Club and home players who practise alone spend more time picking up pickleballs than hitting them. They need a stationary pickleball launcher with a return net: it throws a ball, catches the player's return and throws it again without being refilled. One person carries it to the court, sets it up by hand without tools and takes it home in a car boot. It works on its own battery, away from mains power, and may be caught in a light shower.

The player chooses the throwing distance, the height of the throw and the time between balls, and can stop the feed from across the court.

The maker builds sports goods in steel, plastic and cloth, and will make 5,000 a year. It is a mid-priced product, so cost matters in every piece. New tooling must earn its keep at this volume, and assembly is by hand with simple jigs.

| Item | Target or limit |
| --- | --- |
| Ball (given) | outdoor pickleball, 74 mm, 26 g |
| Throw | at least 10 m |
| Lob | peak at least 3 m above the floor |
| Interval | 2 to 3 s, adjustable |
| Opening to catch returns | at least 1.2 m wide, 1.1 m high |
| Balls in play | at least 12 |
| Size set up | at most 1.9 m wide, 0.95 m deep, 2.4 m high |
| Longest stiff piece when packed | 1 m |
| Mass without balls | at most 9 kg |
| Running time | 3 h |
| Charging (given) | USB-C |
| Weather | dew and a light shower |

The designer's answer:

**What the ball asks for**

Without air, a 10 m throw at 45 degrees needs √(9.81 × 10) = 9.9 m/s. A pickleball is light and drags heavily, so I take 12 m/s as the need and aim for 13 to 15. At 14 m/s the ball carries 0.5 × 0.026 × 14² = 2.5 J. If it gains that speed in 5 ms, the mean recoil is 0.026 × 14 / 0.005 = 73 N. For the hardest ball I design for a peak of 100 N on each wheel: 75 N outward and 66 N back.

I compare one wheel against a fixed shoe with two opposed wheels. A ball that rolls along a shoe moves at half the rim speed. A 71 mm wheel at 6,000 rpm has a rim speed of π × 0.071 × 100 = 22 m/s, so one wheel gives 11 m/s before any slip. That is too slow. Two wheels drive the ball from both sides, and I expect 13 to 15 m/s after slip, still to be tested.

The wheel axes stand 140 mm apart, which leaves a 69 mm nip for the 74 mm ball. Soft TPE tyres on glass-filled nylon hubs share the squeeze with the ball. Each hub is pressed straight onto the knurled 5 mm shaft of a 545 motor. The motor's front bearing is centred about 11 mm from the wheel's middle, so 100 N gives 1,100 N mm, or 90 MPa in the shaft. At its rated 0.015 N m and 628 rad/s a motor delivers 9.4 W. It restores its 1.25 J share of a throw in well under 2 s, even if slip doubles the loss.

The nip must not depend on thin covers. Each motor therefore sits on a 2 mm steel bracket, screwed to a ball track of glass-filled nylon. Hoops before and behind each wheel lead the squeeze round the barrel to the screws that join the track's halves.

**Getting balls uphill**

Returns must reach the wheels without a lift, so the head goes under the tray. The tray's front corners are 154 mm above its outlet over a distance of 783 mm, an average fall of 11 degrees. A wire-wound cloth sleeve of 100 mm bore leads the balls down into the head.

A simple gate could release them by gravity, but the barrel rises toward the muzzle by 15 to 50 degrees and the ball would roll back. I need a pusher. A three-armed acetal star turns on the inside of the track's bend: one arm pushes a ball into the nip while the next holds the queue. The ball's 0.26 N at 35.5 mm is 0.009 N m; friction may double that, against 0.05 N m rated from the small gear motor. A third of a turn at 150 degrees a second takes 0.8 s. The arms are 1.1 mm leaf springs, so they yield when a falling ball catches on a tip.

**A net that holds itself open**

I weigh a rigid tube frame against bowed poles. Steel tube of 16 × 1 weighs 0.37 g/mm. The uprights take 5.7 m, and a top bar with a rail round the tray takes another 5.8 m, so the frame weighs 4.3 kg. Fibreglass rods of 12.7 mm weigh 1.4 kg and stretch the cloth themselves, with webbing round the tray's rim in place of rails. The tube frame would put the machine above 10 kg, so I choose the rods.

The tightest bow has a radius of 1,206 mm. With a modulus of 40 GPa the rod sees 40,000 × 6.35 / 1,206 = 211 MPa, and its foot passes 40,000 × 1,277 / 1,206 = 42 N m into the base. Steel ferrules of 17 × 2 spare the rod's end; alone they would carry that moment at 42,000 / 317 = 132 MPa, which S355 tube stands with room to spare. Nylon sockets seat them in the base. Each rear pole comes in three sections, joined by couplers of the same tube.

The base is 25 × 25 × 1.2 square steel tube, sawn and welded: a small centre frame with four plug-in arms. At each joint a 22 mm spigot stands alone at the seam. I double the pole's moment to cover the levers along the arm: 84,000 / 630 = 133 MPa, or about 166 MPa at its button hole, within mild steel's 235. Spring buttons lock the arms. The arms run down by about a degree, so the machine stands on four rubber pads at their outer ends.

The net has 45 mm meshes. Even pulled round, one opens to only 180 / π = 57 mm, so a ball cannot pass.

**Tilt, water and wiring**

The head hangs between two 2.5 mm steel plates on M6 thumb knobs, with a rubber washer on each side. The peak recoil of 132 N acts 32 mm above the pivot and makes 4.2 N m; the head's weight adds about 0.7. A knob turned with 0.6 N m clamps with roughly 500 N. At a dry friction of 0.8 and a mean radius of 8.4 mm, two washers hold 6.7 N m. The load needs a friction of 0.58, which wet rubber may not give: the pivot needs teeth or a larger knob, and its hold in rain is still to be tested. The plates' top edges stop the tilt at 15 and 50 degrees. At 50 degrees the ball still clears the tray's front edge by about 110 mm.

A funnel open to the sky leads rain into the head. The track has weep holes in its bend, the lower shell has floor vents and drains, and a splash wall stands before the battery and main board.

Two lithium cells give 7.4 V × 3.35 Ah = 24.8 Wh. The controller limits each wheel to 2.9 A, so the pair stays under the 7 A fuse. Leads run between track and shells, outside the ball's way, to keyed plugs. Dials set distance and interval. The rocker switch cuts all drives; a radio remote stops the feed. Only the aerial leaves the housing, through a grommet.

**Made and put together**

For 5,000 a year I plan moulds for the shells, track, hubs and sockets, and dies for the plates and brackets; that they pay isn't shown yet. Cloth is cut flat. Motors, rods, netting, knobs, battery and sleeve are bought.

Nuts, battery and main board go into the lower shell first. The launcher is built on the bench: star between the track halves, then sensors, wheels and muzzle. It drops in from above, and a finger on each track half shuts in a pivot nut. The cover's leads are plugged in while it is lifted, then six screws close the shells. The same screws open it for service. The battery lies under the main board, and the board's front edge lies under the track, so changing the battery means taking out the launcher and the board first.

**Where it stands against the brief**

- Throw of 10 m and lob of 3 m: to be tested. At 13 m/s and 50 degrees the lob would peak at 5 m without drag.
- Interval of 2 to 3 s: the 0.8 s step leaves room; ball flow to be tested.
- Opening: met, 1.35 m wide and 1.20 m high at its lowest place, for 1.2 and 1.1 m asked, with the loose damping curtain drawn back.
- Balls: met, 15 in tray and head for 12 asked.
- Size: met, 1.67 × 0.82 × 2.13 m over the bowed poles, within 1.9 × 0.95 × 2.4 m.
- Packed length: met, 860 mm of the 1 m allowed, for a middle pole with its coupler.
- Mass: met, 8.0 kg against 9. For one person to carry the loose pieces, a bag must still be added.
- Running time: 24.8 Wh at a budgeted 8 W is 3.1 h. The margin is thin and goes as the cells age, so it needs a larger pack; to be tested.
- USB-C charging: met, through the rear wall.
- Set-up without tools: met, with buttons, sockets, loops, knobs and a strap.
- Dew and light shower: to be tested, once the open USB-C port has a cover.
- Cost: not costed; piece costs and tooling quotes must come before release.

Some weak spots stay open. Balls tipped in together can bridge the outlet until a hit shakes the cloth; it needs a stirrer or a wider mouth. At 50 degrees the sleeve's rear side uses 370 of its 380 mm, which is enough but leaves little slack. The poles may draw the centre frame down by an estimated 7 of its 10 mm clearance; thicker pads are needed if a trial shows more. There is no emergency stop; one that cuts the wheels must be added. The 81 mm bore admits a child's hand, so the instructions must keep children away while it runs. This one I don't accept on words alone: before release, the ways in from the muzzle and the tray need guards that let the balls through but keep a child's hand off the wheels. That need is missed. The nip lies 119 mm behind the muzzle's mouth and about 380 mm down the way from the tray's outlet, and a fixed opening that passes the ball passes a small hand too. So each guard must yield to a ball and not to a hand, or sense the hand and stop the wheels before it reaches them. Still to be worked out are a muzzle guard that doesn't spoil a throw at 13 to 15 m/s, one under the tray that a ball of 0.26 N can pass by its own weight, and the time in which the wheels can be stopped. The model has no such guards.

design.py (build123d, millimetres) builds the pieces and their assembly, and ends with product, the parts list, where each made piece names the folder of its shop programs. Its other words: bodies: what moves as one, the first standing still; joins: how the copies of a body hold; joints: a tree, each at 0 in the pose drawn; after: joints that move first; holds_by: the pair that keeps a setting, or hand, or load; stops: copies that meet at the end of a range; cables: drawn only; order: each copy with the way it comes from, and how far; show: about six seconds of the product at work; comes_out: pulls right out; beside: lies by the product; slings: cloth or cord fast to two bodies; yearly: how many are made in a year; spec: the ratings, loads, sizes and flows of such a product; drives: what moves each axis; tools: tool points with their payload. Part 1 of 3:

FILE: design.py
"""Pickleball feeder with a return net: steel base, bowed poles, net and tray, and a two-wheel launcher head."""

import math
from functools import cache

from build123d import *


BALL_D = 74  # outdoor pickleball
BALL_WALL = 1.8
BALL_HOLE = 7

# Steel base
TUBE = 25
TUBE_WALL = 1.2
TUBE_R = 2
FRAME_Z = 10  # the base stands on its four elbows; its middle stays clear of the floor, though the bowed poles draw it down by up to 7
PAD_T = 3
PAD_SIZE = (24, 16)
TUBE_Z = FRAME_Z + TUBE / 2
KINK_X = 94  # where the stubs leave the cross tubes
CROSS_Y = 87.5
RAIL_X = 77.5
SPLAY = {"front": 19, "rear": 37}
STUB_L = {"front": 84, "rear": 100}
ARM_L = {"front": 264, "rear": 470}
UPTURN_L = 100
UPTURN_ANGLE = 59
SPIGOT = 22
SPIGOT_WALL = 1.2
SPIGOT_IN_ARM = 80
SPIGOT_IN_STUB = 75
PLUG_WELD_D = 8
PLUG_WELDS = (15, 65)  # from the arm's mouth
BUTTON_D = 6
BUTTON_HOLE = 6.3
BUTTON_FROM_SEAM = 17
PLATE_T = 2.5
PLATE_X = RAIL_X - TUBE / 2 - PLATE_T / 2
PLATE_Y = (-65, 62)
PLATE_FOOT_Z = FRAME_Z + 10
PLATE_R = 3

# Poles: each is a list of runs, (length, degrees of bow)
POLE_D = 12.7
POLE_PLAY = 0.3
FERRULE_D = 17  # ferrules and couplers are cut from one tube
FERRULE_WALL = 2
FERRULE_MOUTH = 0.7  # chamfer that spares the rod's fibres
FERRULE_OUT = 30
SOCKET_DEEP = 60
SOCKET_BORE = 17.4  # at its floor
SOCKET_FLANGE = 2
SOCKET_RIB = 2.4
SOCKET_PLAY = 0.2
SOCKET_FLOOR = 2.5
TIP_L = 50
TIP_D = 18
TIP_BORE_L = 34
TIP_GROOVE = (42, 47)
TIP_NECK_D = 9
COUPLER_L = 120
FERRULE_L = SOCKET_DEEP + FERRULE_OUT
POLE_RUNS = {
    "front": ((FERRULE_L, 0), (200, 9.5), (325, 7.5), (TIP_BORE_L, 0)),
    "lower": ((FERRULE_L, 0), (526, 24), (COUPLER_L / 2, 0)),
    "middle": ((COUPLER_L / 2, 0), (680, 30), (COUPLER_L / 2, 0)),
    "upper": ((COUPLER_L / 2, 0), (655, 4), (TIP_BORE_L, 0)),
}
POLE_ROLL = {"front": -42, "lower": 13, "middle": 11, "upper": 0}  # turn of each bow about the pole
CORD_D = 4
CORD_LAP = {"front": 50, "rear": 50, "top": 32}  # bar-tacked length of each end of a loop

# Net and tray
CLOTH = 0.5
TAPE_T = 1  # doubled cloth
TAPE_W = 25
TAPE_X = 686
TAPE_FOOT = (-205, 643)  # y, z
TAPE_SLANT = 5  # its foot follows the tray
TAPE_LEAN = 10
TAPE_L = 1447
TAPE_SAG = 58
MESH = 45
TWINE_R = 1.2
NET_COLUMNS = 33
NET_ROWS = 32
STRIP_COLUMNS = 32
STRIP_ROWS = 4
STRIP_HIGH = (135, 205)  # in the middle, at the ends
CURTAIN_X = (-670, 670)
CURTAIN_COLUMNS = 34
CURTAIN_HEM = ((-670, 280), (-540, 315), (-290, 285), (10, 275), (200, 240), (440, 150), (670, 30))  # x, drop of the part that lies flat
CURTAIN_FOLD = ((-400, 30), (-290, 115), (-215, 170), (-125, 210), (40, 240), (200, 225), (440, 145), (670, 28))  # x, drop of the gathered part
CURTAIN_TAIL = ((-530, 7), (-450, 11), (-330, 11), (-290, 14), (-230, 13))  # x, meshes that hang over the front
POLE_SLEEVE_D = 36
LAP_RISE = CLOTH + 0.1  # of the lap over the first turn
POLE_SLEEVE_ENDS = ((0.64, "middle"), (0.56, "upper"))  # how far along these poles
TRAY_FRONT = (702, -214, 643)
TRAY_REAR = (752, 535, 738)
TRAY_BOW = {"front": 2000, "side": 9000, "rear": 3500}  # radius to which each panel sags
TRAY_SCALLOP = {"front": 10, "side": 20, "rear": 50}
SEAM = 10  # allowance of every seam
WEBBING_W = 25  # along the tray's rim
CORD_LIFT = {"front": -2.9, "rear": -3.4}  # the loops' ends lie under the corner seams' allowance
NET_LIFT = TAPE_T + TWINE_R  # the nets stand on the webbing
OUTLET_Z = 326  # along the neck, in the head's frame
SLEEVE_R = 50
SLEEVE_L = 380  # drawn out; its rear side needs 268 at 22 degrees of elevation and 370 at 50
SLEEVE_PITCH = 12  # of its wire, whose folds leave 89 clear when it is gathered
SLEEVE_GATHERS = (170, 290, 6, 2.5)  # from and to along the neck, count, depth
STRAP_W = 20
TIE_Y = 75
TIE_X = 62
TIE_W = (14, 20)  # at the tray, at the free end
TIE_END_Z = 223

# Head: origin between the wheels, y back along the bore, z up the neck
NIP = (0, -58, 215)
ELEVATION = 22
ELEVATION_RANGE = (15, 50)
WALL = 2.2
DRAFT = 1
EDGE_R = 3.2
WHEEL_X = 70
POD_R = 46.5
POD_H = 16.5
TOWER_R = 24
TOWER_H = 70
NUB_R = 10
NUB_H = 76
NUB_TAPER = 25
TOWER_BLEND = 3
HOOD_H = 84
LEDGE_H = 24.5
# Facets: a point, the way it faces (0 forward, 90 outward) and how far it leans in
HOOD_FACETS = (((0, -59.5, 0), 0, 1.5), ((0, -58, 57), 0, 25), ((41, -59, 25), 47, 2), ((60, 0, 25), 90, 15), ((0, -20, 0), 180, 2))
BODY_FACETS = (((0, -40, 0), 0, 1.5), ((68, 0, 22), 90, 17.5), ((0, 44, 0), 180, 3))
LEDGE_FACETS = (((0, -61, 0), 0, DRAFT), ((45, -60, 0), 47, DRAFT), ((66, 0, 0), 90, DRAFT), ((0, -20, 0), 180, DRAFT))
NOSE_R = 49.5
NOSE_Y = -64
NOSE_END = (-45, 12)  # in the upper shell, in the lower
NECK_R = 48.5
NECK_H = 106
CASE_W = 122
CASE_Y = (2, 155)  # its rear end
CASE_R = 10
CASE_DEEP = 47
DECK_H = 42
KEEL = (25, 65, 52.5)  # wide, long, deep: room for the screws under the barrel
REVEAL = 0.5  # groove along the shells' seam
NECK_NOTCH = (12, 4)  # for the light's wires, under the collar
LIP = (1, 1.5)  # tongue between the shells: wide, high
LIP_PLAY = 0.15
LUG_R = 4.6
LUG_H = 10
LUG_OUT = 3.5
LUG_ANGLE = 50
LUG_WEB = 3
REAR_LUG_X = 35
PILOT = 2.3  # for 2.9 tapping screws
CLEAR = 3.2
BOSS_D = 6.2
SCREW_L = 9.5
PIVOT = (17, -32)  # y, z
PIVOT_D = 6
PIVOT_HOLE = 6.3
PIVOT_PAD_R = 12
FRICTION_T = 1.5  # rubber between pad and plate
PIVOT_PAD_X = PLATE_X - PLATE_T / 2 - 0.9 * FRICTION_T
WASHER = (6.4, 12, 1.6)  # ISO 7089 M6
NUT_AF, NUT_H = 10, 5.2  # DIN 557 M6
NUT_SEAT_X = 58.2
RIB = 1.5
LOCK_KNOB = (18, 13)  # diameter, height
LOCK_STUD_L = 14
VENT = (2.5, 30)
VENT_GRID = (7, 9)  # pitch, count
SPLASH_Y = 100  # the wall that keeps the track's drips from battery and board
SPLASH_TOP = -11.5
DRAIN = (10, 3)
DRAINS_X = (-26, 0, 26)  # in the rear corner, the lowest place at every elevation
DIAL_X, DIAL_Y = 21, -25
LAMP_D = 5
SWITCH_AT = (34, 137)
AERIAL_AT = (45, 24)
AERIAL_D = 3
AERIAL_END_X = 35
AERIAL_PAD = (24, 106)  # on the main board

# Muzzle and collar
MUZZLE_Y = -119
MUZZLE_R = 54.5
MOUTH_R = 48
MOUTH_DEEP = 13
MOUTH_STEP = 8
BEAD = 4
RIM_R = 45.2  # the shells' opening
MUZZLE_END = -52
COLLAR_R = 51
COLLAR_Z = (101, 128)
SPOUT_R = 48.2  # under the sleeve
SPOUT_H = 154
SPOUT_BEAD_Z = 149.5  # where the bead stands out to the sleeve's full bore
NECK_GUIDES = (30, 150, 210, 330)  # ribs in the collar that centre the track's neck
EAR_H = 11
EAR_R = 54.5
EAR_ANGLE = 33
COLUMN_R = 6.6
LENS = (18, 9)
LENS_Z = 115
LENS_FLANGE = 1

# Ball track
BORE_R = 40.5
TRACK_WALL = 2
TRACK_R = BORE_R + TRACK_WALL
TRACK_Y = -60
TRACK_TOP = 125
TRACK_GAP = 0.4
STAR_AT = (30, 45)  # y, z of the feed star, the centre of the bend
BEND_R = STAR_AT[1]
NECK_Y = STAR_AT[0] + BEND_R
SHROUD_R = 37
SHROUD_X = 20
SHROUD_TOP = 70  # above it the hood covers the star
WINDOW = (52, 25)
TRACK_LUGS = (22, 52)  # degrees down the outside of the bend
TRACK_LUG_Y = 25  # one screw over the barrel and two under it hold the halves together round the nip
DOWEL = (3, 3, 0.1)  # diameter, length, play
DOWEL_SLOT = 3.7  # length of the two outer dowels' holes
DOWEL_AT = (-42, 10)  # y over the barrel, degrees down the bend; a third lies under the nip
WEEP_HOLES = (42, 62, 76)  # degrees down the bend, its lowest place from 50 to 15 degrees of elevation
WEEP = (6, 3)
HOOP_T = 2.2  # the two hoops that carry the nip's force from the brackets to those screws
HOOP_TOP = 56
KEEPER = (8, 0.4)  # finger over each pivot nut: high, play
FOOT_AT = (47.5, 55, -20)
FOOT_T = 2.5
FOOT_W = 12
FOOT_BOX_L = 28
BRACKET_X = 48
BRACKET_T = 2
BRACKET_W = 74
BRACKET_Z = (11.5, 37.5)
BRACKET_NOSE_R = 15
BRACKET_SCREW = (31, 21.5)  # y, z
BRACKET_PEG = (11, 32, 4)  # y, z, diameter
SENSOR = (10, 6, 8)  # long, wide, nose to lug
SENSOR_SCREW = 10.5
SENSOR_LUG_T = 2.5
BALL_SENSOR_AT = (-41, 66, 20)
HOME_SENSOR_R = 32  # from the star's axis

# Wheels and feed star
WHEEL_R = 35.5  # a nip of 69: soft tyres, ball and mounts share the squeeze at about 60 N, which throws the ball at 13 to 15 m/s
TYRE_W = 18
HUB_R = 28
HUB_W = 20
HUB_WALL = 2.4
HUB_BEAD = (30, 3)  # radius, width
HUB_BOSS = (5.2, -5, 8)  # radius, from, to
HUB_RIBS = 6
HUB_BORE = 4.97
STAR_R = 35.5  # the tip pushes 44 degrees off the wall's normal, so that a ball wedges only above a friction of 0.4
STAR_W = 24
STAR_ARM = 1.1  # a leaf spring: it gives 13 degrees at the gear motor's peak torque, and so catches a falling ball
STAR_BEAD = (1.3, 36)  # radius and length of the bead on each arm's tip
STAR_ARMS = 3
STAR_HUB_R = 4.3
STAR_JOURNAL = (7, 6)  # diameter, length
STAR_BORE_L = 10
STAR_PLAY = 0.1  # on its D shaft
STAR_NOSE_R = 2.6  # passes between the gear motor's screws
STAR_FLOAT = 0.3  # at each end
STAR_ANGLE = 80  # at rest, of the arm that holds the next ball, down from the rear; the arm behind it stands past centre in the neck, so that a falling ball bends it onward and cannot wedge
HOME_ANGLE = STAR_ANGLE + 360 / STAR_ARMS  # of the arm that stands before the home sensor

# Bought drives
MOTOR_D, MOTOR_L = 35.8, 50  # RS-545
MOTOR_CAP = 7
MOTOR_BOSS = (13, 4.5)
MOTOR_SHAFT = (5, 18, 11)  # diameter, length, length of the knurl
MOTOR_SCREW = (3, 5, 5.6, 2.4)  # ISO 7045 M3x5
MOTOR_SCREW_X = 12.5
MOTOR_TAB = (12, 3)  # the terminals: from the axis, high when folded over
MOTOR_PILOT = 13.1  # the bracket's hole that centres the boss
MOTOR_SCREW_HOLE = 3.4
MOTOR_Z = BRACKET_Z[0] + BRACKET_T
GEAR_X = SHROUD_X + TRACK_WALL
GEAR_WEB = 1.5  # under the gear motor's screws

# Gear motor N20, to its data sheet
N20_W = 12  # width
N20_H = 10  # thickness over the flats
N20_GEARS = 9  # gearbox length
N20_CAN = 15  # motor length behind the gearbox
N20_BACK = 27  # length behind the front, terminals included
N20_SHAFT = 3  # shaft diameter
N20_FLAT = 2.5  # shaft over its flat
N20_SHAFT_L = 10  # shaft length from the front
N20_BOSS = 4  # boss round the shaft, diameter
N20_BOSS_H = 0.8  # boss height
N20_APART = 9  # the two M1.6 threads, centre to centre

# 9 mm potentiometer, to its data sheet
POT_W = 9.5  # body width
POT_FRONT = 10  # panel's back above the board
POT_BUSH = 7  # bush thread, major diameter
POT_BUSH_L = 5  # bush length from the panel's back
POT_SHAFT = 6  # shaft diameter
POT_LEN = 15  # shaft's end from the panel's back
POT_FLATS = [[4.5, 7]]  # flat on a D shaft: thickness left, length
POT_PIN_Y = 7.5  # pins from the shaft's axis
POT_PIN = 2.5  # pin spacing
POT_PEG = 9.6  # distance between the two holding lugs, level with the shaft

# KCD1 rocker switch, to its data sheet
ROCKER_L = 21  # rim length, in front of the panel
ROCKER_W = 15  # rim width
ROCKER_RIM = 2  # rim thickness
ROCKER_CUT_L = 19.2  # cut-out length
ROCKER_CUT_W = 13  # cut-out width
ROCKER_PANEL_MIN = 0.8  # thinnest panel
ROCKER_PANEL_MAX = 2.5  # thickest panel
ROCKER_DEPTH = 12.5  # body depth behind the panel's front, without the tabs
ROCKER_TILT = 10  # tilt of the rocker to either side
ROCKER_TAB_W = 4.8  # width of the push-on tabs
ROCKER_TAB_L = 7.5  # length of the tabs
ROCKER_TABS = [[0, 0], [7, 0]]  # tabs' places, x and y

# Rubber grommet, to its data sheet
GROMMET_HOLE = 5  # hole in the panel
GROMMET_T = 1.5  # panel thickness
GROMMET_OD = 8  # flange diameter
GROMMET_F = 1.5  # flange thickness, each side

# Battery and boards
PACK = (68, 37, 19)
PACK_Y = 126
PACK_PLAY = 0.6  # on each side
FLOOR_Z = WALL - CASE_DEEP
FOAM = (40, 24, 5)
BOARD_T = 1.6
MAIN_BOARD = (108, 50)
MAIN_BOARD_R = 8
MAIN_BOARD_Z = -22.5
MAIN_BOARD_Y = 127
MAIN_SCREW = (39.5, 20)
USB_CUT = (13, 7)  # takes the grip of a USB-C plug
PLUG_X = 49
PLUGS = {  # family, ways, side, y on the main board
    "battery": ("VH", 3, 1, 14.5), "switch": ("VH", 2, 1, 2.5), "right motor": ("XH", 2, 1, -7.5), "feed motor": ("PH", 2, 1, -16.5),
    "panel": ("PH", 6, -1, 16), "ball sensor": ("PH", 3, -1, 2.5), "home sensor": ("PH", 3, -1, -7.5), "left motor": ("XH", 2, -1, -17.5),
}
JST = {"VH": (3.96, 3.9, 8.5, 9.4, 16.5), "XH": (2.5, 4.9, 5.75, 7, 9.8), "PH": (2, 3.9, 4.5, 6, 8)}  # pitch, length over the pitches, width, socket high, mated high
JST_HOLE = {"VH": 1.7, "XH": 1, "PH": 0.75}
PANEL_BOARD = (64, 24)
PANEL_BOARD_Y = -29
PANEL_PLUG_Y = -36
LIGHT_PLUG_X = 12.5  # beside the panel's plug
PANEL_BOARD_Z = HOOD_H - WALL - POT_FRONT - BOARD_T
LIGHT_BOARD = (24, 17, 1)
LIGHT_BOARD_Y = NECK_Y - TRACK_R - 0.3
LIGHT_BOARD_Z = NECK_H + 0.2
LIGHT_WIRE = (3, 3)  # its pads: from the middle, above the lower edge
REMOTE = (58, 36, 13)
REMOTE_AT = (-40, 215, 0)

LOW = Align.CENTER, Align.CENTER, Align.MIN
HIGH = Align.CENTER, Align.CENTER, Align.MAX
HEAD = Pos(NIP) * Rot(-ELEVATION, 0, 0)
NECK = Pos(0, NECK_Y, 0)
FACE = Plane((0, *TAPE_FOOT), x_dir=(1, 0, 0), z_dir=Vector(0, -1, 0).rotate(Axis.X, -TAPE_LEAN))  # the red frame lies in it


def at(place, *point):
    return (place * Pos(*point)).position


def polar(radius, degrees):
    return radius * math.cos(math.radians(degrees)), radius * math.sin(math.radians(degrees))


def slope(degrees):
    return math.tan(math.radians(degrees))


def flipped(point):
    return Vector(-point.X, point.Y, point.Z)


def both(place):
    """The place on the right and its twin on the left, for a piece that is symmetric about its XZ plane."""
    plane = Plane(place)
    return [place, Plane(flipped(plane.origin), x_dir=flipped(plane.x_dir), z_dir=flipped(plane.z_dir)).location]


def between(table, x):
    """Reads a table of (x, value) along straight lines."""
    (a, u), (b, v) = next((pair for pair in zip(table, table[1:]) if x <= pair[1][0]), table[-2:])
    return u + (v - u) * (x - a) / (b - a)


# ---------------------------------------------------------------- steel base


def square_tube(length, start=0.0, end=0.0, size=TUBE, wall=TUBE_WALL, lean=0.0):
    """Along x from 0; start and end are mitres about y, which lengthen the +z side at the end and shorten it at the start; lean shortens the +y side at both."""
    with BuildPart() as tube:
        with BuildSketch(Plane.YZ.offset(-size)):
            RectangleRounded(size, size, TUBE_R)
            RectangleRounded(size - 2 * wall, size - 2 * wall, TUBE_R - wall, mode=Mode.SUBTRACT)
        extrude(amount=length + 2 * size)
        split(bisect_by=Plane((0, 0, 0), z_dir=(1, -slope(lean), -slope(start))))
        split(bisect_by=Plane((length, 0, 0), z_dir=(1, slope(lean), -slope(end))), keep=Keep.BOTTOM)
    return tube.part


def droop(end):
    """Degrees by which the joint to a stub leans, so that the arm runs down to its pad on the floor."""
    along_, aside = polar(1, SPLAY[end] / 2)
    return math.degrees(math.asin((FRAME_Z - PAD_T) / ((STUB_L[end] + ARM_L[end]) * along_ + PAD_SIZE[1] / 2 * aside)))


def cross_tube_lean(end):
    return math.degrees(math.atan(slope(droop(end)) / math.cos(math.radians(SPLAY[end] / 2))))


def cross_tube(end):
    return square_tube(2 * KINK_X, SPLAY[end] / 2, -SPLAY[end] / 2, lean=cross_tube_lean(end))


def make_front_cross_tube():
    return cross_tube("front")


def make_rear_cross_tube():
    return cross_tube("rear")


def make_rail():
    return square_tube(2 * CROSS_Y - TUBE)


def stub(end):
    with BuildPart() as tube:
        add(square_tube(STUB_L[end], SPLAY[end] / 2))
        with Locations(Plane.XZ * Pos(STUB_L[end] - BUTTON_FROM_SEAM, 0)):
            Hole(BUTTON_HOLE / 2)  # through both walls, so that one stub serves left and right
    return tube.part


def make_front_stub():
    return stub("front")


def make_rear_stub():
    return stub("rear")


def arm(end):
    with BuildPart() as tube:
        add(square_tube(ARM_L[end], 0, -UPTURN_ANGLE / 2))
        with Locations(*[(x, 0, -TUBE / 2) for x in PLUG_WELDS]):
            Cylinder(PLUG_WELD_D / 2, TUBE / 2, mode=Mode.SUBTRACT)  # plug welds to the spigot
    return tube.part


def make_front_arm():
    return arm("front")


def make_rear_arm():
    return arm("rear")


def make_upturn():
    return square_tube(UPTURN_L, UPTURN_ANGLE / 2)


def make_spigot():
    with BuildPart() as tube:
        add(square_tube(SPIGOT_IN_STUB + SPIGOT_IN_ARM, size=SPIGOT, wall=SPIGOT_WALL))
        with Locations((SPIGOT_IN_STUB - BUTTON_FROM_SEAM, 0, SPIGOT / 2)):
            Cylinder(BUTTON_HOLE / 2, SPIGOT / 2, mode=Mode.SUBTRACT)
    return tube.part


def plate_corners():
    """The stand plate as (y, z, radius). The pod's underside meets the two top edges at the ends of the elevation."""
    pivot, rise = at(HEAD, 0, *PIVOT), -PIVOT[1] - POD_H
    edge = lambda angle, y: pivot.Z + rise / math.cos(math.radians(angle)) - (y - pivot.Y) * slope(angle)
    (front, rear), (low, high) = PLATE_Y, ELEVATION_RANGE
    peak = pivot.Y + polar(rise / math.cos(math.radians((high - low) / 2)), (low + high) / 2)[1]
    return [(front, PLATE_FOOT_Z, PLATE_R), (rear, PLATE_FOOT_Z, PLATE_R), (rear, edge(high, rear), 3 * PLATE_R), (peak, edge(low, peak), rise + 2), (front, edge(low, front), PLATE_R)]


def rounded_outline(corners):
    with BuildSketch() as outline:
        Polygon(*[corner[:2] for corner in corners], align=None)
        for x, y, radius in corners:
            fillet(outline.vertices().sort_by_distance((x, y, 0))[0], radius)
    return outline.sketch


def make_stand_plate():
    pivot = at(HEAD, 0, *PIVOT)
    with BuildPart() as plate:
        extrude(rounded_outline(plate_corners()), PLATE_T)
        with Locations((pivot.Y, pivot.Z)):
            Hole(PIVOT_HOLE / 2)
    return plate.part


def make_pad():
    with BuildPart() as pad:
        with BuildSketch():
            RectangleRounded(*PAD_SIZE, PLATE_R)
        extrude(amount=PAD_T)
    return pad.part


def seam_place(end):
    """Where the right arm meets its stub: x along the arm, z up."""
    way = -1 if end == "front" else 1
    half_turn = Rot(0, 0, way * SPLAY[end] / 2)
    return Pos(KINK_X, way * CROSS_Y, TUBE_Z) * half_turn * Rot(0, droop(end), 0) * half_turn * Pos(STUB_L[end], 0, 0)


def upturn_place(end):
    return seam_place(end) * Pos(ARM_L[end], 0, 0) * Rot(0, -UPTURN_ANGLE, 0)


def socket_place(end):
    """On the end of the right upturn: z along the pole, x to the side that it bows to."""
    return upturn_place(end) * Pos(UPTURN_L, 0, 0) * Rot(0, 90, 0) * Rot(0, 0, 180)


# ---------------------------------------------------------------- poles


def make_pole_socket():
    """Lies inside the upturn, whose walls back it where the ferrule bears, with its flange on the upturn's end."""
    bore, shank, grip = SOCKET_BORE / 2, SOCKET_DEEP + SOCKET_FLOOR, TUBE - 2 * TUBE_WALL - SOCKET_PLAY
    draft = shank * slope(DRAFT / 2)
    with BuildPart() as socket:
        with BuildSketch():
            RectangleRounded(TUBE - 1, TUBE - 1, TUBE_R)
        extrude(amount=SOCKET_FLANGE)
        Cone(grip / 2 - draft, grip / 2, shank, align=HIGH)
        for z, less in ((0, 0), (-shank, 2 * draft)):  # four ribs reach into the tube's corners, and epoxy fills the gaps
            with BuildSketch(Plane.XY.offset(z)):
                Rectangle(grip * math.sqrt(2) - SOCKET_RIB - less, SOCKET_RIB - less)
        ribs = loft(ruled=True, mode=Mode.PRIVATE)
        with PolarLocations(0, 2, start_angle=45, angular_range=180):
            add(ribs)
        with Locations((0, 0, -SOCKET_DEEP)):
            Cone(bore, bore + draft, SOCKET_DEEP + SOCKET_FLANGE, align=LOW, mode=Mode.SUBTRACT)
        with Locations((0, 0, SOCKET_FLANGE)):
            Cone(bore + draft - 0.2, bore + draft + 0.8, 1, align=HIGH, mode=Mode.SUBTRACT)
    return socket.part


def make_pole_tip():
    bore, (low, high) = (POLE_D + POLE_PLAY) / 2, TIP_GROOVE
    with BuildPart() as tip:
        with BuildSketch(Plane.XZ):
            Polygon((bore + 0.3, 0), (TIP_D / 2, 0), (TIP_D / 2, low - 5), (TIP_D / 2 - 3, low - 0.5), (TIP_NECK_D / 2, low), (TIP_NECK_D / 2, high), (TIP_D / 2, high + 0.5), (TIP_D / 2, TIP_L - 0.8), (TIP_D / 2 - 0.8, TIP_L),
                    (0, TIP_L), (0, high + 0.5), (TIP_NECK_D / 2 - 2.4, high + 0.5), (TIP_NECK_D / 2 - 2.2, low - 3), (bore - 1.5, TIP_BORE_L), (bore, TIP_BORE_L), align=None)
        revolve(axis=Axis.Z)
    return tip.part


def pole_tube(length):
    with BuildPart() as tube:
        Cylinder(FERRULE_D / 2, length)
        Hole(FERRULE_D / 2 - FERRULE_WALL)
        chamfer(tube.edges().filter_by(GeomType.CIRCLE).group_by(SortBy.RADIUS)[0], FERRULE_MOUTH)
    return tube.part


def make_ferrule():
    return pole_tube(FERRULE_L)


def make_coupler():
    return pole_tube(COUPLER_L)


def run_end(length, bow, share=1.0):
    radius = length / math.radians(bow) if bow else 0
    return Pos(radius, 0, 0) * Rot(0, bow * share, 0) * Pos(-radius, 0, 0) if bow else Pos(0, 0, length * share)


def along(name, share=1.0):
    """From the foot of a pole to a place that share of its length further on."""
    place, left = Location(), share * sum(length for length, _ in POLE_RUNS[name])
    for length, bow in POLE_RUNS[name]:
        place, left = place * run_end(length, bow, min(left / length, 1)), max(left - length, 0)
    return place


def pole_place(name):
    below = {"middle": "lower", "upper": "middle"}.get(name)
    foot = pole_place(below) * along(below) if below else socket_place("front" if name == "front" else "rear") * Pos(0, 0, -SOCKET_DEEP)
    return foot * Rot(0, 0, POLE_ROLL[name])


def tip_place(name):
    return pole_place(name) * along(name) * Pos(0, 0, -TIP_BORE_L)


def pole(name):
    """A straight fibreglass rod, as the net bows it."""
    with BuildPart() as rod:
        with BuildLine():
            place = Location()
            for length, bow in POLE_RUNS[name]:
                start, middle, end = ((place * run_end(length, bow, share)).position for share in (0, 0.5, 1))
                ThreePointArc(start, middle, end) if bow else Line(start, end)
                place = place * run_end(length, bow)
        with BuildSketch():
            Circle(POLE_D / 2)
        sweep()
    return rod.part


def make_front_pole():
    return pole("front")


def make_lower_pole():
    return pole("lower")


def make_middle_pole():
    return pole("middle")


def make_upper_pole():
    return pole("upper")


def loop_ends(name):
    """The seat of a cord loop on the right, and where it meets the corner that it is sewn to."""
    groove = Pos(0, 0, sum(TIP_GROOVE) / 2)
    if name == "front":
        return tip_place("front") * groove, on_tray(*TRAY_FRONT[:2], CORD_LIFT[name], name)
    if name == "rear":
        return pole_place("middle") * Pos(0, 0, COUPLER_L / 2 + CORD_D / 2), on_tray(*TRAY_REAR[:2], CORD_LIFT[name], name)
    return tip_place("upper") * groove, FACE.from_local_coords((TAPE_X + TAPE_W / 3, TAPE_L - CORD_D / 2, TAPE_T + 0.8 * CORD_D))


def loop_place(name):
    seat, corner = loop_ends(name)
    reach = Plane(seat).to_local_coords(corner)
    return seat * Rot(0, 0, math.degrees(math.atan2(reach.Y, reach.X)))


def lap_way(name):
    """The way in which a loop's ends lie on the cloth: under the tray's corner seam and its webbing, or across the two top tapes."""
    plane, corner = Plane(loop_place(name)), loop_ends(name)[1]
    if name == "top":
        normal = FACE.z_dir
    else:
        axis, middle = sag(name), corner + plane.x_dir * CORD_LAP[name] / 2
        normal = axis.z_dir.cross((axis.origin - middle).cross(axis.z_dir))
    way = plane.y_dir.cross(normal)
    return Vector(way.dot(plane.x_dir), 0, way.dot(plane.z_dir)).normalized()


def loop(name):
    """Cord round the pole, its two ends side by side on the cloth."""
    corner, lap = Plane(loop_place(name)).to_local_coords(loop_ends(name)[1]), lap_way(name)
    radius = ((POLE_D if name == "rear" else TIP_NECK_D) + CORD_D) / 2
    leave, land = Vector(TIP_D / 2 + CORD_D / 2, radius, 0), Vector(corner.X, CORD_D / 2 + 0.1, corner.Z)
    with BuildPart() as cord:
        with BuildLine() as path:
            CenterArc((0, 0), radius, 90, 180)
            Line((0, radius), leave)
            Spline(leave, land, tangents=((1, 0, 0), lap))
            Line(land, land + lap * CORD_LAP[name])
            mirror(path.edges()[1:], about=Plane.XZ)
        way = path.wire()
        with BuildSketch(Plane(way @ 0, z_dir=way % 0)):
            Circle(CORD_D / 2)
        sweep(path=way)
    return cord.part


def make_front_loop():
    return loop("front")


def make_rear_loop():
    return loop("rear")


def make_top_loop():
    return loop("top")


# ---------------------------------------------------------------- tray and sleeves


@cache
def sag(name):
    """The axis about which a tray panel sags; the cloth runs through the outlet's middle and the panel's two corners."""
    front, rear, outlet = Vector(TRAY_FRONT), Vector(TRAY_REAR), at(HEAD * NECK, 0, 0, OUTLET_Z)
    a, b = {"front": (flipped(front), front), "side": (front, rear), "rear": (rear, flipped(rear))}[name]
    way = (b - a).normalized()
    chord = a - outlet - way * (a - outlet).dot(way)
    rise = math.sqrt(TRAY_BOW[name] ** 2 - chord.length ** 2 / 4)
    centre = outlet + chord / 2 + chord.normalized().cross(way) * rise
    return Plane(centre, x_dir=centre - outlet, z_dir=way)


def on_tray(x, y, lift=0.0, panel=None):
    """The point that lies lift above the tray's cloth, or above one panel with its seam allowance."""
    heights = []
    for name in [panel] if panel else TRAY_BOW:
        axis, radius = sag(name), TRAY_BOW[name]
        p, d = (way.cross(axis.z_dir) for way in (Vector(abs(x), y, 0) - axis.origin, Vector(0, 0, 1)))
        a, b, c = d.dot(d), p.dot(d), p.dot(p) - (radius - lift) ** 2
        heights.append((-b - math.sqrt(max(b * b - a * c, 0))) / a)
    return Vector(x, y, max(heights))


def rim(name, share, inset=0.0):
    """x, y of the tray's edge: along the front and rear from left to right, along the right side from front to rear."""
    (fx, fy, _), (rx, ry, _), dip = TRAY_FRONT, TRAY_REAR, 4 * share * (1 - share) * TRAY_SCALLOP[name] + inset
    if name == "side":
        return fx + (rx - fx) * share - dip, fy + inset + (ry - fy - 2 * inset) * share
    return ((fx - inset) * (2 * share - 1), fy + dip) if name == "front" else ((rx - inset) * (2 * share - 1), ry - dip)


def tray_outline(inset=0.0):
    with BuildSketch() as outline:
        with BuildLine():
            for edge in TRAY_BOW:
                arc = ThreePointArc(*[rim(edge, share, inset) for share in (0, 0.5, 1)])
                if edge == "side":
                    mirror(arc, about=Plane.YZ)
        make_face()
    return outline.sketch


def above_tray(solid, lift=lambda name: 0.0):
    """What lies of the solid above the tray's cloth, each panel raised by its lift."""
    with BuildPart() as bowl:
        add(solid)
        for name, radius in TRAY_BOW.items():
            belly = sag(name) * Solid.make_cylinder(radius - lift(name), 6 * TAPE_X, Plane.XY.offset(-3 * TAPE_X))
            for half in (belly, belly.mirror(Plane.YZ))[:1 + (name == "side")]:
                add(half, mode=Mode.INTERSECT)
    return bowl.part


def tray_room(outline):
    with BuildPart() as room:
        extrude(outline, TRAY_REAR[2] + 50, dir=(0, 0, 1))
    return room.part


def tray_panel(name):
    """The side panels end on the front and rear ones, which run on under them as seam allowance."""
    with BuildPart() as bowl:
        add(above_tray(tray_room(tray_outline()), lambda other: 0 if other == name else -SEAM / 2 if other == "side" else CLOTH / 4))
        with Locations(HEAD * NECK * Pos(0, 0, OUTLET_Z)):
            Cylinder(SLEEVE_R + CLOTH, 4 * SLEEVE_R, mode=Mode.SUBTRACT)
    inside = on_tray(*rim(name, 0.5, 5 * SEAM))
    with BuildPart() as panel:
        thicken(min(bowl.faces(), key=lambda face: face.distance_to(inside)), CLOTH)
    return panel.part


@cache
def make_tray_front():
    return tray_panel("front")


@cache
def make_tray_rear():
    return tray_panel("rear")


@cache
def make_tray_right():
    return tray_panel("side")


def make_tray_left():
    with BuildPart() as panel:
        add(make_tray_right().mirror(Plane.YZ))
    return panel.part


def make_rim_webbing():
    """Stitched over the tray's sealed edge all round, and across itself at the corners; it carries the poles' pull from loop to loop."""
    with BuildPart() as webbing:
        add(above_tray(tray_room(tray_outline() - tray_outline(WEBBING_W))))
        add(above_tray(Pos(0, 0, SEAM) * tray_room(tray_outline(-SEAM)), lambda name: TAPE_T), mode=Mode.SUBTRACT)
    return webbing.part


def cuff(grow):
    """r, z of the sleeve's inside where the strap draws it in under the spout's bead."""
    return [(SPOUT_R + grow, COLLAR_Z[1]), (SPOUT_R + grow, SPOUT_BEAD_Z - 1 - grow), (SLEEVE_R + grow, SPOUT_BEAD_Z - grow)]


def make_feed_sleeve():
    """Wire-wound cloth duct, about the neck's axis. Its slack lies in gathers, which open as the head tilts, and the wire keeps it round in the bend.
    Its foot goes over the spout's bead; its top is snipped and turned out onto the tray."""
    (low, high, count, depth), neck, top = SLEEVE_GATHERS, HEAD * NECK, OUTLET_Z + 2 * SLEEVE_R
    sleeves = []
    for grow, past in ((CLOTH, 0), (0, 1)):
        with BuildPart() as solid:
            with BuildSketch(Plane.XZ):
                with BuildLine():
                    waves = [(SLEEVE_R + grow - depth * (k % 2), low + (high - low) * k / (2 * count)) for k in range(2 * count + 1)]
                    foot = [(0, COLLAR_Z[1] - past), (SPOUT_R + grow, COLLAR_Z[1] - past)]
                    Polyline(waves[-1], (SLEEVE_R + grow, top + past), (0, top + past), *foot, *cuff(grow)[1:], waves[0])
                    Spline(*waves, tangents=((0, 1), (0, 1)))
                make_face()
            revolve(axis=Axis.Z)
        sleeves.append(neck * solid.part)
    mouth = lambda radius: neck * Solid.make_cylinder(radius, top + radius - low, Plane.XY.offset(low))
    with BuildPart() as sleeve:
        add(sleeves[0])
        add(above_tray(mouth(SLEEVE_R + CLOTH + SEAM)))
        add(above_tray(mouth(2 * SLEEVE_R), lambda name: CLOTH), mode=Mode.SUBTRACT)
        add(sleeves[1], mode=Mode.SUBTRACT)
    return sleeve.part


def make_sleeve_strap():
    """Cinched round the sleeve's foot, between the collar's shoulder and the spout's bead."""
    return washer(2 * (SPOUT_R + CLOTH), 2 * (SPOUT_R + CLOTH + TAPE_T), STRAP_W)


@cache
def pole_sleeve_ends():
    return [(pole_place(name) * along(name, share)).position for share, name in POLE_SLEEVE_ENDS]


@cache
def pole_sleeve_place():
    """Midway between the bowed pole and its chord."""
    low, high = pole_sleeve_ends()
    axis, joint = (high - low).normalized(), pole_place("upper").position - low
    return Plane(low + (joint - axis * joint.dot(axis)) / 2, x_dir=Vector(1, 1, 0) - axis * axis.dot(Vector(1, 1, 0)), z_dir=axis).location


def pole_sleeve_length():
    low, high = pole_sleeve_ends()
    return round((high - low).length)


def pole_sleeve_rolls():
    """(degrees, inner radius) of the rolls that wind the cloth once round, so that its end comes to lie on its start, and then on over the lap."""
    radius = POLE_SLEEVE_D / 2 - 2 * CLOTH
    return [(180, radius), (180, radius + LAP_RISE / 2), (math.degrees(SEAM / radius), radius + LAP_RISE)]


def make_pole_sleeve():
    """A cloth tube round z, with its lap seam at +y."""
    with BuildPart() as tube:
        with BuildSketch():
            with BuildLine():
                start, heading_ = Vector(0, pole_sleeve_rolls()[0][1] + CLOTH / 2), Vector(1, 0)
                for degrees, radius in pole_sleeve_rolls():
                    flat = Line(start, start + heading_ * LAP_RISE)
                    roll = JernArc(flat @ 1, heading_, radius + CLOTH / 2, -degrees)
                    start, heading_ = roll @ 1, roll % 1
            trace(line_width=CLOTH)
        extrude(amount=pole_sleeve_length(), dir=(0, 0, 1))
    return tube.part


def make_side_tape():
    half = TAPE_W / 2
    with BuildPart() as tape:
        with BuildSketch():
            Polygon((-half, -TAPE_SLANT), (half, 0), (half, TAPE_L), (-half, TAPE_L), align=None)
        extrude(amount=TAPE_T)
    return tape.part


def top_edge(x):
    """Height of the top tape's upper edge in the red frame."""
    half = TAPE_X + TAPE_W / 2
    radius = (half ** 2 + TAPE_SAG ** 2) / (2 * TAPE_SAG)
    return TAPE_L - TAPE_SAG + radius - math.sqrt(radius ** 2 - x ** 2)


def make_top_tape():
    half = TAPE_X + TAPE_W / 2
    with BuildPart() as tape:
        with BuildSketch():
            with BuildLine():
                upper, lower = (ThreePointArc(*[(x, top_edge(x) - drop) for x in (-half, 0, half)]) for drop in (0, TAPE_W))
                for end in (0, 1):
                    Line(upper @ end, lower @ end)
            make_face()
        extrude(amount=TAPE_T, dir=(0, 0, 1))
    return tape.part


def tie_fold():
    """The tie's straight length, and the angle by which its end is folded forward under the tray."""
    root, tip = (on_tray(TIE_X, TIE_Y - TAPE_T - forward, -CLOTH) for forward in (0, SEAM))
    angle = 90 - math.degrees(math.atan2(tip.Z - root.Z, SEAM))
    forward, up = polar(2 * TAPE_T, angle)
    return on_tray(TIE_X, TIE_Y - 2 * TAPE_T + forward, -CLOTH).Z - up - TIE_END_Z, angle


def tie_corners(length):
    """In the flat; length is that of the folded end."""
    straight, (top, foot) = tie_fold()[0], TIE_W
    return [(side * wide / 2, y) for side in (1, -1) for wide, y in [(foot, 0), (top, straight), (top, straight + length)][::side]]


def make_tie():
    """Hangs beside the sleeve; it ties the rolled-up net for carrying."""
    straight, angle = tie_fold()
    with BuildPart() as tie:
        with BuildSketch():
            Polygon(*[corner for corner in tie_corners(SEAM) if corner[1] <= straight], align=None)
        extrude(amount=TAPE_T)
        fold = Axis((0, straight, 2 * TAPE_T), (1, 0, 0))
        end = tie.faces().sort_by(Axis.Y)[-1]
        revolve(end, fold, angle)
        extrude(end.rotate(fold, angle), SEAM, dir=(0, *polar(1, angle)))
    return tie.part


# ---------------------------------------------------------------- netting


def netting(knots, cords):
    """One solid of twine. knots: {(column, row): point}; cords: pairs of knots, the second further along the row or the column."""
    beside = {knot: [knot] * 4 for knot in knots}
    ways = [0 if a[1] == b[1] else 1 for a, b in cords]
    for (a, b), way in zip(cords, ways):
        beside[a][way], beside[b][way + 2] = b, a
    corners, peaks, faces = {}, {}, []
    for knot, point in knots.items():
        u, v = (knots[beside[knot][way]] - knots[beside[knot][way + 2]] for way in (0, 1))
        if not (u.length and v.length):  # the loose end of a cord lies as the knot before it
            last = next(other for other in beside[knot] if other != knot)
            u, v = (knots[beside[last][way]] - knots[beside[last][way + 2]] for way in (0, 1))
        u, v = u.normalized(), v.normalized()
        rising, falling, normal = ((way.normalized() * TWINE_R) for way in (u + v, v - u, u.cross(v)))
        corners[knot] = [point + way * math.sqrt(2) for way in (rising, falling, -rising, -falling)]
        peaks[knot] = point + normal, point - normal
        for way in range(4):
            if beside[knot][way] == knot:
                faces += [Face(Wire.make_polygon([corners[knot][way - 1], corners[knot][way], peak])) for peak in peaks[knot]]
    for (a, b), way in zip(cords, ways):
        ridges = [Edge.make_line(*ends) for ends in zip(peaks[a], peaks[b])]
        for i, j in ((way, way + 1), (way - 1, way + 2)):
            flank = Edge.make_line(corners[a][i], corners[b][j])
            faces += [Face.make_surface_from_curves(flank, ridge) for ridge in ridges]
    return Solid(Shell(faces))  # square twine, its knots flat


def meshes(knots):
    return [(knot, other) for knot in knots for other in ((knot[0] + 1, knot[1]), (knot[0], knot[1] + 1)) if other in knots]


@cache
def net_corner(height):
    """The fold between back net and right wing, from the tray (0) past the pole sleeve to the top (1)."""
    reach = -POLE_SLEEVE_D / 2 - TWINE_R
    points = [on_tray(*rim("rear", 1, SEAM), NET_LIFT), *(at(pole_sleeve_place(), reach, 0, z) for z in (0, pole_sleeve_length())), behind_top_tape(TAPE_X, TAPE_W)]
    shares = [(point.Z - points[0].Z) / (points[-1].Z - points[0].Z) for point in points]
    return between(list(zip(shares, points)), height)


def behind_top_tape(x, drop):
    return FACE.from_local_coords((x, top_edge(x) - drop + 2 * TWINE_R, -TAPE_T - TWINE_R))


def back_net(across, height):
    """The back net from left (0) to right (1): it follows the tray, the two folds and the top tape."""
    span = lambda h: flipped(net_corner(h)) * (1 - across) + net_corner(h) * across
    foot, top = on_tray(*rim("rear", across, SEAM), NET_LIFT), behind_top_tape(TAPE_X * (2 * across - 1), TAPE_W)
    return span(height) + (foot - span(0)) * (1 - height) + (top - span(1)) * height


@cache
def wing_edge(height):
    """The right wing's front edge, behind its tape."""
    foot, top = 2 * SEAM, TAPE_L - TAPE_W
    return FACE.from_local_coords((TAPE_X, foot + (top - foot) * height, -TWINE_R))


def wing(forward, height):
    """The right wing, that many millimetres forward of the fold."""
    span = lambda h, share: net_corner(h) * (1 - share) + wing_edge(h) * share
    share = forward / (wing_edge(height) - net_corner(height)).length
    return span(height, share) + (on_tray(*rim("side", 1 - share, SEAM), NET_LIFT) - span(0, share)) * (1 - height) ** 8 * min(1, 4 * (1 - share))


def make_net():
    """The back net and its two wings, cut in one."""
    knots = {(i, j): back_net(i / NET_COLUMNS, j / NET_ROWS) for i in range(NET_COLUMNS + 1) for j in range(NET_ROWS + 1)}
    widths = [(wing_edge(j / NET_ROWS) - net_corner(j / NET_ROWS)).length for j in range(NET_ROWS)]
    for j, width in enumerate(widths):
        count = max(round(width / MESH), 1)
        for i in range(1, count + 1):
            point = wing(i * MESH if i < count else width, j / NET_ROWS)
            knots[NET_COLUMNS + i, j], knots[-i, j] = point, flipped(point)
    return netting(knots, meshes(knots))


def make_front_strip():
    knots = {}
    for i in range(STRIP_COLUMNS + 1):
        across = 2 * i / STRIP_COLUMNS - 1
        x = across * (TAPE_X - TAPE_W / 2 + 2 * TWINE_R)
        foot = on_tray(x, TAPE_FOOT[0] + TWINE_R + SEAM * (1 - across ** 2), NET_LIFT)
        top = FACE.from_local_coords((x, STRIP_HIGH[0] + (STRIP_HIGH[1] - STRIP_HIGH[0]) * across ** 2, -TWINE_R))
        knots |= {(i, j): foot + (top - foot) * j / STRIP_ROWS for j in range(STRIP_ROWS + 1)}
    return netting(knots, meshes(knots))


def make_curtain():
    flat_rows, gathered_rows, knots = 7, 7, {}
    lying = lambda x, drop, off: back_net((1 + x / (TAPE_X + drop / 7)) / 2, 1 - drop / (NET_ROWS * MESH)) + Vector(0, off, off / 2)
    for i in range(CURTAIN_COLUMNS + 1):
        x = CURTAIN_X[0] + (CURTAIN_X[1] - CURTAIN_X[0]) * i / CURTAIN_COLUMNS
        knots[i, 0] = behind_top_tape(x, TAPE_W / 4)
        for j in range(1, flat_rows + 1):
            share = j / flat_rows
            drawn = x - 50 * share ** 2 * math.sin(math.pi * i / CURTAIN_COLUMNS)
            knots[i, j] = lying(drawn, between(CURTAIN_HEM, drawn) * share * (1.4 - 0.4 * share), 5 + j)
        if drawn > CURTAIN_FOLD[0][0]:
            for j in range(1, gathered_rows + 1):
                knots[i, flat_rows + j] = lying(drawn, between(CURTAIN_FOLD, drawn) * (1 - 0.025 * j), 5 + flat_rows + 4 * j)
        if CURTAIN_TAIL[0][0] < x < CURTAIN_TAIL[-1][0]:
            over = FACE.from_local_coords((x, top_edge(x) + 3 * TWINE_R, TAPE_T + 3 * TWINE_R))
            knots[i, -1] = FACE.from_local_coords((x, top_edge(x) + 3 * TWINE_R, -TAPE_T - TWINE_R))
            for j in range(round(between(CURTAIN_TAIL, x)) + 1):
                gather = (CURTAIN_TAIL[-1][0] - x) * 0.02 * j + 6 * math.sin(i + 2 * j) * bool(j)
                knots[i, -2 - j] = over + Vector(gather, -(10 + 4 * math.sin(2 * i)) * bool(j), -MESH * j)
    return netting(knots, meshes(knots))


# ---------------------------------------------------------------- head: shells


def drafted(sketch, height, edge=0.0):
    """Stands on z = 0, with draft and a rounded top edge."""
    with BuildPart() as block:
        extrude(sketch, height, taper=DRAFT)
        if edge:
            fillet(block.faces().sort_by(Axis.Z)[-1].edges(), edge)
    return block.part


def post(radius, height, edge=0.0):
    with BuildPart() as cone:
        Cone(radius, radius - height * slope(DRAFT), height, align=LOW)
        if edge:
            fillet(cone.edges().sort_by(Axis.Z)[-1], edge)
    return cone.part


def faceted(facets, height, inset, edge):
    with BuildPart() as block:
        Box(4 * WHEEL_X, 4 * WHEEL_X, height - inset, align=LOW)
        for point, facing, lean in facets:
            level, up = polar(1, lean)
            out, forward = polar(level, facing)[::-1]
            for side in (1, -1)[:1 + bool(facing % 180)]:
                split(bisect_by=Plane((side * point[0], *point[1:]), z_dir=(side * out, -forward, up)).offset(-inset), keep=Keep.BOTTOM)
        fillet([e for e in block.edges() if e.center().Z > 0.1], edge)
    return block.part


def nose(end, inset):
    """The half round in which the muzzle sits."""
    with BuildPart() as round_:
        with BuildSketch():
            Polygon((0, NOSE_Y + inset - 2), (RIM_R - 5, NOSE_Y + inset - 0.8), (NOSE_R - inset, NOSE_Y + inset + 0.6), (NOSE_R - inset, end - inset - 2), (0, end - inset), align=None)
        revolve(axis=Axis.Y, revolution_arc=-180)
    return round_.part


def shared_body(inset, case_high, nose_end):
    """What both shells have: the two pods in one slab, the nose and the case behind."""
    edge = EDGE_R - inset
    with BuildSketch() as pods:
        SlotCenterToCenter(2 * WHEEL_X, 2 * (POD_R - inset))
    with BuildSketch() as case:
        with Locations((0, sum(CASE_Y) / 2)):
            RectangleRounded(CASE_W - 2 * inset, CASE_Y[1] - CASE_Y[0] - 2 * inset, CASE_R - inset)
    with BuildPart() as body:
        add(drafted(pods.sketch, POD_H - inset, edge))
        add(drafted(case.sketch, case_high - inset, edge + 1))
        add(nose(nose_end, inset))
    return body.part


def tower(inset):
    """Over a wheel's motor: blended into the pod, with a tapered nub on top."""
    blend, foot, top, nub_top = TOWER_BLEND + inset, POD_H - inset, TOWER_H - inset, NUB_H - inset
    wall = lambda z: (TOWER_R - inset - z * slope(DRAFT), z)
    nub = lambda z: (NUB_R - inset / math.cos(math.radians(NUB_TAPER)) - (z - TOWER_H) * slope(NUB_TAPER), z)
    toe = (wall(foot)[0] + blend, foot - 0.1)
    with BuildPart() as body:
        with BuildSketch(Plane.XZ) as profile:
            with BuildLine():
                Polyline(wall(foot + blend), wall(top), nub(top), nub(nub_top), (0, nub_top), (0, 1), (toe[0], 1), toe)
                RadiusArc(toe, wall(foot + blend), 1.2 * blend)
            make_face()
            for corner in (wall(top), nub(nub_top)):
                fillet(profile.vertices().sort_by_distance((*corner, 0))[0], EDGE_R - inset - 0.5)
        revolve(axis=Axis.Z)
    return body.part


def ear_places():
    return [NECK * Rot(0, 0, 90 + side * EAR_ANGLE) * Pos(EAR_R, 0, 0) for side in (1, -1)]

@cache
def upper_body(inset=0.0):
    """The upper shell as a solid; with inset, the room inside it."""
    edge = EDGE_R - inset
    with BuildSketch() as column:
        with Locations((-COLUMN_R, 0)):
            SlotCenterToCenter(2 * COLUMN_R, 2 * (COLUMN_R + 1.8 - inset))
    with BuildPart() as body:
        add(shared_body(inset, DECK_H, NOSE_END[0]))
        add(faceted(LEDGE_FACETS, LEDGE_H, inset, 0.8))
        add(faceted(BODY_FACETS, HOOD_H, inset, edge - 0.5))
        add(faceted(HOOD_FACETS, HOOD_H, inset, edge - 0.5))
        with Locations((WHEEL_X, 0), (-WHEEL_X, 0)):
            add(tower(inset))
        with Locations(NECK):
            add(post(NECK_R - inset, NECK_H + inset))
        with Locations(*ear_places()):  # columns for the collar's screws
            add(drafted(column.sketch, COLLAR_Z[0] - inset))
    return body.part


@cache
def lower_body(inset=0.0):
    with BuildSketch() as keel:
        RectangleRounded(KEEL[0] - 2 * inset, KEEL[1] - 2 * inset, 5 - inset)
    with BuildPart() as body:
        add(shared_body(inset, CASE_DEEP, NOSE_END[1]))
        add(drafted(keel.sketch, KEEL[2] - inset, EDGE_R - inset))
        add(faceted(LEDGE_FACETS, POD_H - EDGE_R, inset, 0.8))
        mirror(about=Plane.XY, mode=Mode.REPLACE)
    return body.part


def lug_places():
    """The screws that close the shells; x points away from the wall."""
    pods = [Pos(side * WHEEL_X, 0, 0) * Rot(0, 0, 90 - side * (90 + way * LUG_ANGLE)) * Pos(POD_R + LUG_OUT, 0, 0) for side in (1, -1) for way in (1, -1)]
    return pods + [Pos(side * REAR_LUG_X, CASE_Y[1] + LUG_OUT, 0) * Rot(0, 0, 90) for side in (1, -1)]


def lug():
    with BuildSketch() as outline:
        with Locations((-LUG_OUT / 2, 0)):
            SlotCenterToCenter(LUG_OUT, 2 * LUG_R)
    return drafted(outline.sketch, LUG_H, 1)


def lip(play):
    """The tongue on the lower shell's rim; with play, its rebate in the upper one."""
    with BuildPart() as rim_:
        inside = Face(upper_body(WALL).faces().sort_by(Axis.Z)[0].outer_wire())
        with BuildSketch():
            add(offset(inside, LIP[0] + play, mode=Mode.PRIVATE))
            add(offset(inside, -1 if play else 0.05, mode=Mode.PRIVATE), mode=Mode.SUBTRACT)
            with Locations((0, MUZZLE_END + 6)):
                Rectangle(2 * (WHEEL_X - 10), -NOSE_Y, align=(Align.CENTER, Align.MAX), mode=Mode.SUBTRACT)
        extrude(amount=LIP[1] + play, dir=(0, 0, 1))
    return rim_.part


def reveal():
    with BuildPart() as groove:
        inside = Face(upper_body(WALL).faces().sort_by(Axis.Z)[0].outer_wire())
        with BuildSketch():
            add(offset(inside, 2 * WALL, mode=Mode.PRIVATE))
            add(offset(inside, WALL - REVEAL, mode=Mode.PRIVATE), mode=Mode.SUBTRACT)
            Rectangle(2 * NOSE_R + 1, -4 * NOSE_Y, align=(Align.CENTER, Align.MAX), mode=Mode.SUBTRACT)
        extrude(amount=REVEAL, dir=(0, 0, -1))
    return groove.part


def neck_notch():
    wide, deep = NECK_NOTCH
    with BuildSketch() as mouth:
        Rectangle(wide, 3 * WALL)
    return NECK * Pos(0, WALL - NECK_R, NECK_H + 1) * Rot(180, 0, 0) * drafted(mouth.sketch, deep + 1, 1)


def muzzle_opening():
    return Solid.make_cylinder(RIM_R, 4 * WALL, Plane.XZ.offset(-NOSE_Y - 2 * WALL))


def make_upper_shell():
    with BuildPart() as shell:
        add(upper_body())
        with Locations(*lug_places()):
            add(lug())
        add(upper_body(WALL), mode=Mode.SUBTRACT)
        add(muzzle_opening(), mode=Mode.SUBTRACT)
        add(lip(LIP_PLAY), mode=Mode.SUBTRACT)
        add(neck_notch(), mode=Mode.SUBTRACT)
        with Locations(*lug_places()):
            Cylinder(PILOT / 2, LUG_H - 2, align=LOW, mode=Mode.SUBTRACT)
        with Locations(*[place * Pos(0, 0, COLLAR_Z[0]) for place in ear_places()]):
            Cylinder(CLEAR / 2, 3 * WALL, mode=Mode.SUBTRACT)
        with Locations((DIAL_X, DIAL_Y, HOOD_H), (-DIAL_X, DIAL_Y, HOOD_H)):
            Cylinder(7.3 / 2, 3 * WALL, mode=Mode.SUBTRACT)  # M7 bush of a 9 mm potentiometer
        with Locations((0, DIAL_Y, HOOD_H)):
            Cylinder(LAMP_D / 2 + 0.1, 3 * WALL, mode=Mode.SUBTRACT)
        with Locations((*SWITCH_AT, DECK_H)):
            Box(ROCKER_CUT_L, ROCKER_CUT_W, 3 * WALL, mode=Mode.SUBTRACT)  # KCD1 rocker switch
    return shell.part


def board_screws():
    return [(x * MAIN_SCREW[0], MAIN_BOARD_Y + y * MAIN_SCREW[1]) for x in (1, -1) for y in (1, -1)]


def rib(length, height, thick=RIB):
    """Along x, standing on z = 0."""
    with BuildPart() as blade:
        with BuildSketch():
            Rectangle(length, thick + height * slope(0.6))
        extrude(amount=height, taper=0.6)
    return blade.part


def boss_places():
    """The tops of the bosses under the main board and the track's feet."""
    return [*[(x, y, MAIN_BOARD_Z) for x, y in board_screws()], *[(side * FOOT_AT[0], *FOOT_AT[1:]) for side in (1, -1)]]


def nut_pocket():
    """On the right wall: the nut drops in from above, between two ribs, onto a third; a finger of the track then shuts it in."""
    high, back = PIVOT[1] + NUT_AF / 2 - FLOOR_Z, NUT_SEAT_X - NUT_H - 0.6
    with BuildPart() as pocket:
        for way in (1, -1):
            with Locations((back + 3, PIVOT[0] + way * (NUT_AF / 2 + 0.3 + RIB / 2), FLOOR_Z)):
                add(rib(9, high))
            with Locations(Pos(back - RIB / 2, PIVOT[0] + way * (NUT_AF / 2 + 0.1), FLOOR_Z) * Rot(0, 0, 90)):
                add(rib(3, high))
        with Locations((back + 4, PIVOT[0], FLOOR_Z)):
            add(rib(7, PIVOT[1] - NUT_AF / 2 - FLOOR_Z))
    return pocket.part


def foot_box():
    """On the right wall: a long rib through the foot's boss and three ties make a box that takes the recoil."""
    (x, y, top), wall = FOOT_AT, CASE_W / 2 - WALL + 0.5
    high = top - 1.5 - FLOOR_Z
    with BuildPart() as box:
        with Locations(Pos(x, y, FLOOR_Z) * Rot(0, 0, 90)):
            add(rib(FOOT_BOX_L + RIB + 1, high))
        with Locations(((x + wall) / 2, y, FLOOR_Z - 0.3)):
            with GridLocations(0, FOOT_BOX_L / 2, 1, 3):
                add(rib(wall - x, high - 0.5, RIB - 0.2))
    return box.part


def splash_wall():
    """Behind the vents, which drain it; two cheeks keep the water over them."""
    half, cheek = 2.5 * VENT_GRID[0], VENT[1] / 2
    with BuildPart() as wall:
        with Locations((0, SPLASH_Y, FLOOR_Z)):
            add(rib(2 * half + 2 * RIB, SPLASH_TOP - FLOOR_Z))
        with Locations(*[Pos(side * half, SPLASH_Y - cheek / 2, FLOOR_Z) * Rot(0, 0, 90) for side in (1, -1)]):
            add(rib(cheek, cheek))
    return wall.part


def usb_place():
    return Pos(0, CASE_Y[1], MAIN_BOARD_Z + BOARD_T + 1.6) * Rot(90, 0, 0)


def make_lower_shell():
    with BuildPart() as shell:
        add(lower_body())
        add(reveal(), mode=Mode.SUBTRACT)
        with Locations(*[place * Rot(180, 0, 0) for place in lug_places()]):
            add(lug())
        with Locations(*[across(PIVOT_PAD_X, *PIVOT, side) for side in (1, -1)]):
            Cone(PIVOT_PAD_R + 0.2, PIVOT_PAD_R, 6, align=HIGH)  # carries the friction washer
        add(lower_body(WALL), mode=Mode.SUBTRACT)
        add(lip(0))
        add(muzzle_opening(), mode=Mode.SUBTRACT)
        with Locations(*lug_places()):
            Cylinder(CLEAR / 2, LUG_WEB, align=HIGH, mode=Mode.SUBTRACT)
            with Locations((0, 0, -LUG_WEB)):
                Cone(3.1, 2.95, LUG_H, align=HIGH, mode=Mode.SUBTRACT)
        add([foot_box(), foot_box().mirror(Plane.YZ), splash_wall()])
        for x, y, top in boss_places():
            with Locations((x, y, top)):
                Cone(BOSS_D / 2 + 0.3, BOSS_D / 2, top - FLOOR_Z, align=HIGH)
                Cylinder(PILOT / 2, SCREW_L - 0.5, align=HIGH, mode=Mode.SUBTRACT)
            with Locations((x, y, -CASE_DEEP)):
                Cone(2, 1.7, top + CASE_DEEP - SCREW_L - 1, align=LOW, mode=Mode.SUBTRACT)
        for way in (1, -1):  # the battery's bay
            with Locations((0, PACK_Y + way * (PACK[1] / 2 + PACK_PLAY + RIB / 2), FLOOR_Z)):
                add(rib(PACK[0] / 2, PACK[2] / 2))
            with Locations(Pos(way * (PACK[0] / 2 + PACK_PLAY + RIB / 2), PACK_Y + 5, FLOOR_Z) * Rot(0, 0, 90)):
                add(rib(PACK[1] / 2, PACK[2] / 2))
        add([nut_pocket(), nut_pocket().mirror(Plane.YZ)])
        with Locations(*[Pos(side * NUT_SEAT_X, *PIVOT) * Rot(0, side * 90, 0) for side in (1, -1)]):
            with Locations((0, 0, -0.2)):
                Cylinder(PIVOT_HOLE / 2, 6, align=LOW, mode=Mode.SUBTRACT)
        with Locations((0, SPLASH_Y - RIB + 0.4 - VENT[1] / 2, -CASE_DEEP)):
            with GridLocations(VENT_GRID[0], 0, VENT_GRID[1], 1):
                Box(*VENT, 3 * WALL, mode=Mode.SUBTRACT)
        with Locations(*[(x, CASE_Y[1] - 2 * WALL - DRAIN[1] / 2 + 0.4, -CASE_DEEP) for x in DRAINS_X], (0, KEEL[1] / 2 - 2 * WALL - DRAIN[1] / 2, -KEEL[2])):
            Box(*DRAIN, 3 * WALL, mode=Mode.SUBTRACT)
        with Locations((*AERIAL_AT, -CASE_DEEP)):
            Cylinder(GROMMET_HOLE / 2, 3 * WALL, mode=Mode.SUBTRACT)
            Cylinder(GROMMET_OD / 2 + 1, 2 * (WALL - GROMMET_T), mode=Mode.SUBTRACT)  # thins the floor to the grommet's groove
        for side in (1, -1):  # they tie the rear bosses to the wall
            with Locations(Pos(side * MAIN_SCREW[0], CASE_Y[1] - WALL - 1.6, FLOOR_Z) * Rot(0, 0, 90)):
                add(rib(4.4, MAIN_BOARD_Z - FLOOR_Z - 1, 1.2))
        with BuildSketch(usb_place()):
            RectangleRounded(*USB_CUT, 2)
        extrude(amount=2 * WALL, both=True, mode=Mode.SUBTRACT)
    return shell.part


def washer(bore, diameter, thickness):
    with BuildPart() as ring:
        Cylinder(diameter / 2, thickness, align=LOW)
        Hole(bore / 2)
    return ring.part


def make_friction_washer():
    return washer(PIVOT_HOLE, 2 * PIVOT_PAD_R, FRICTION_T)
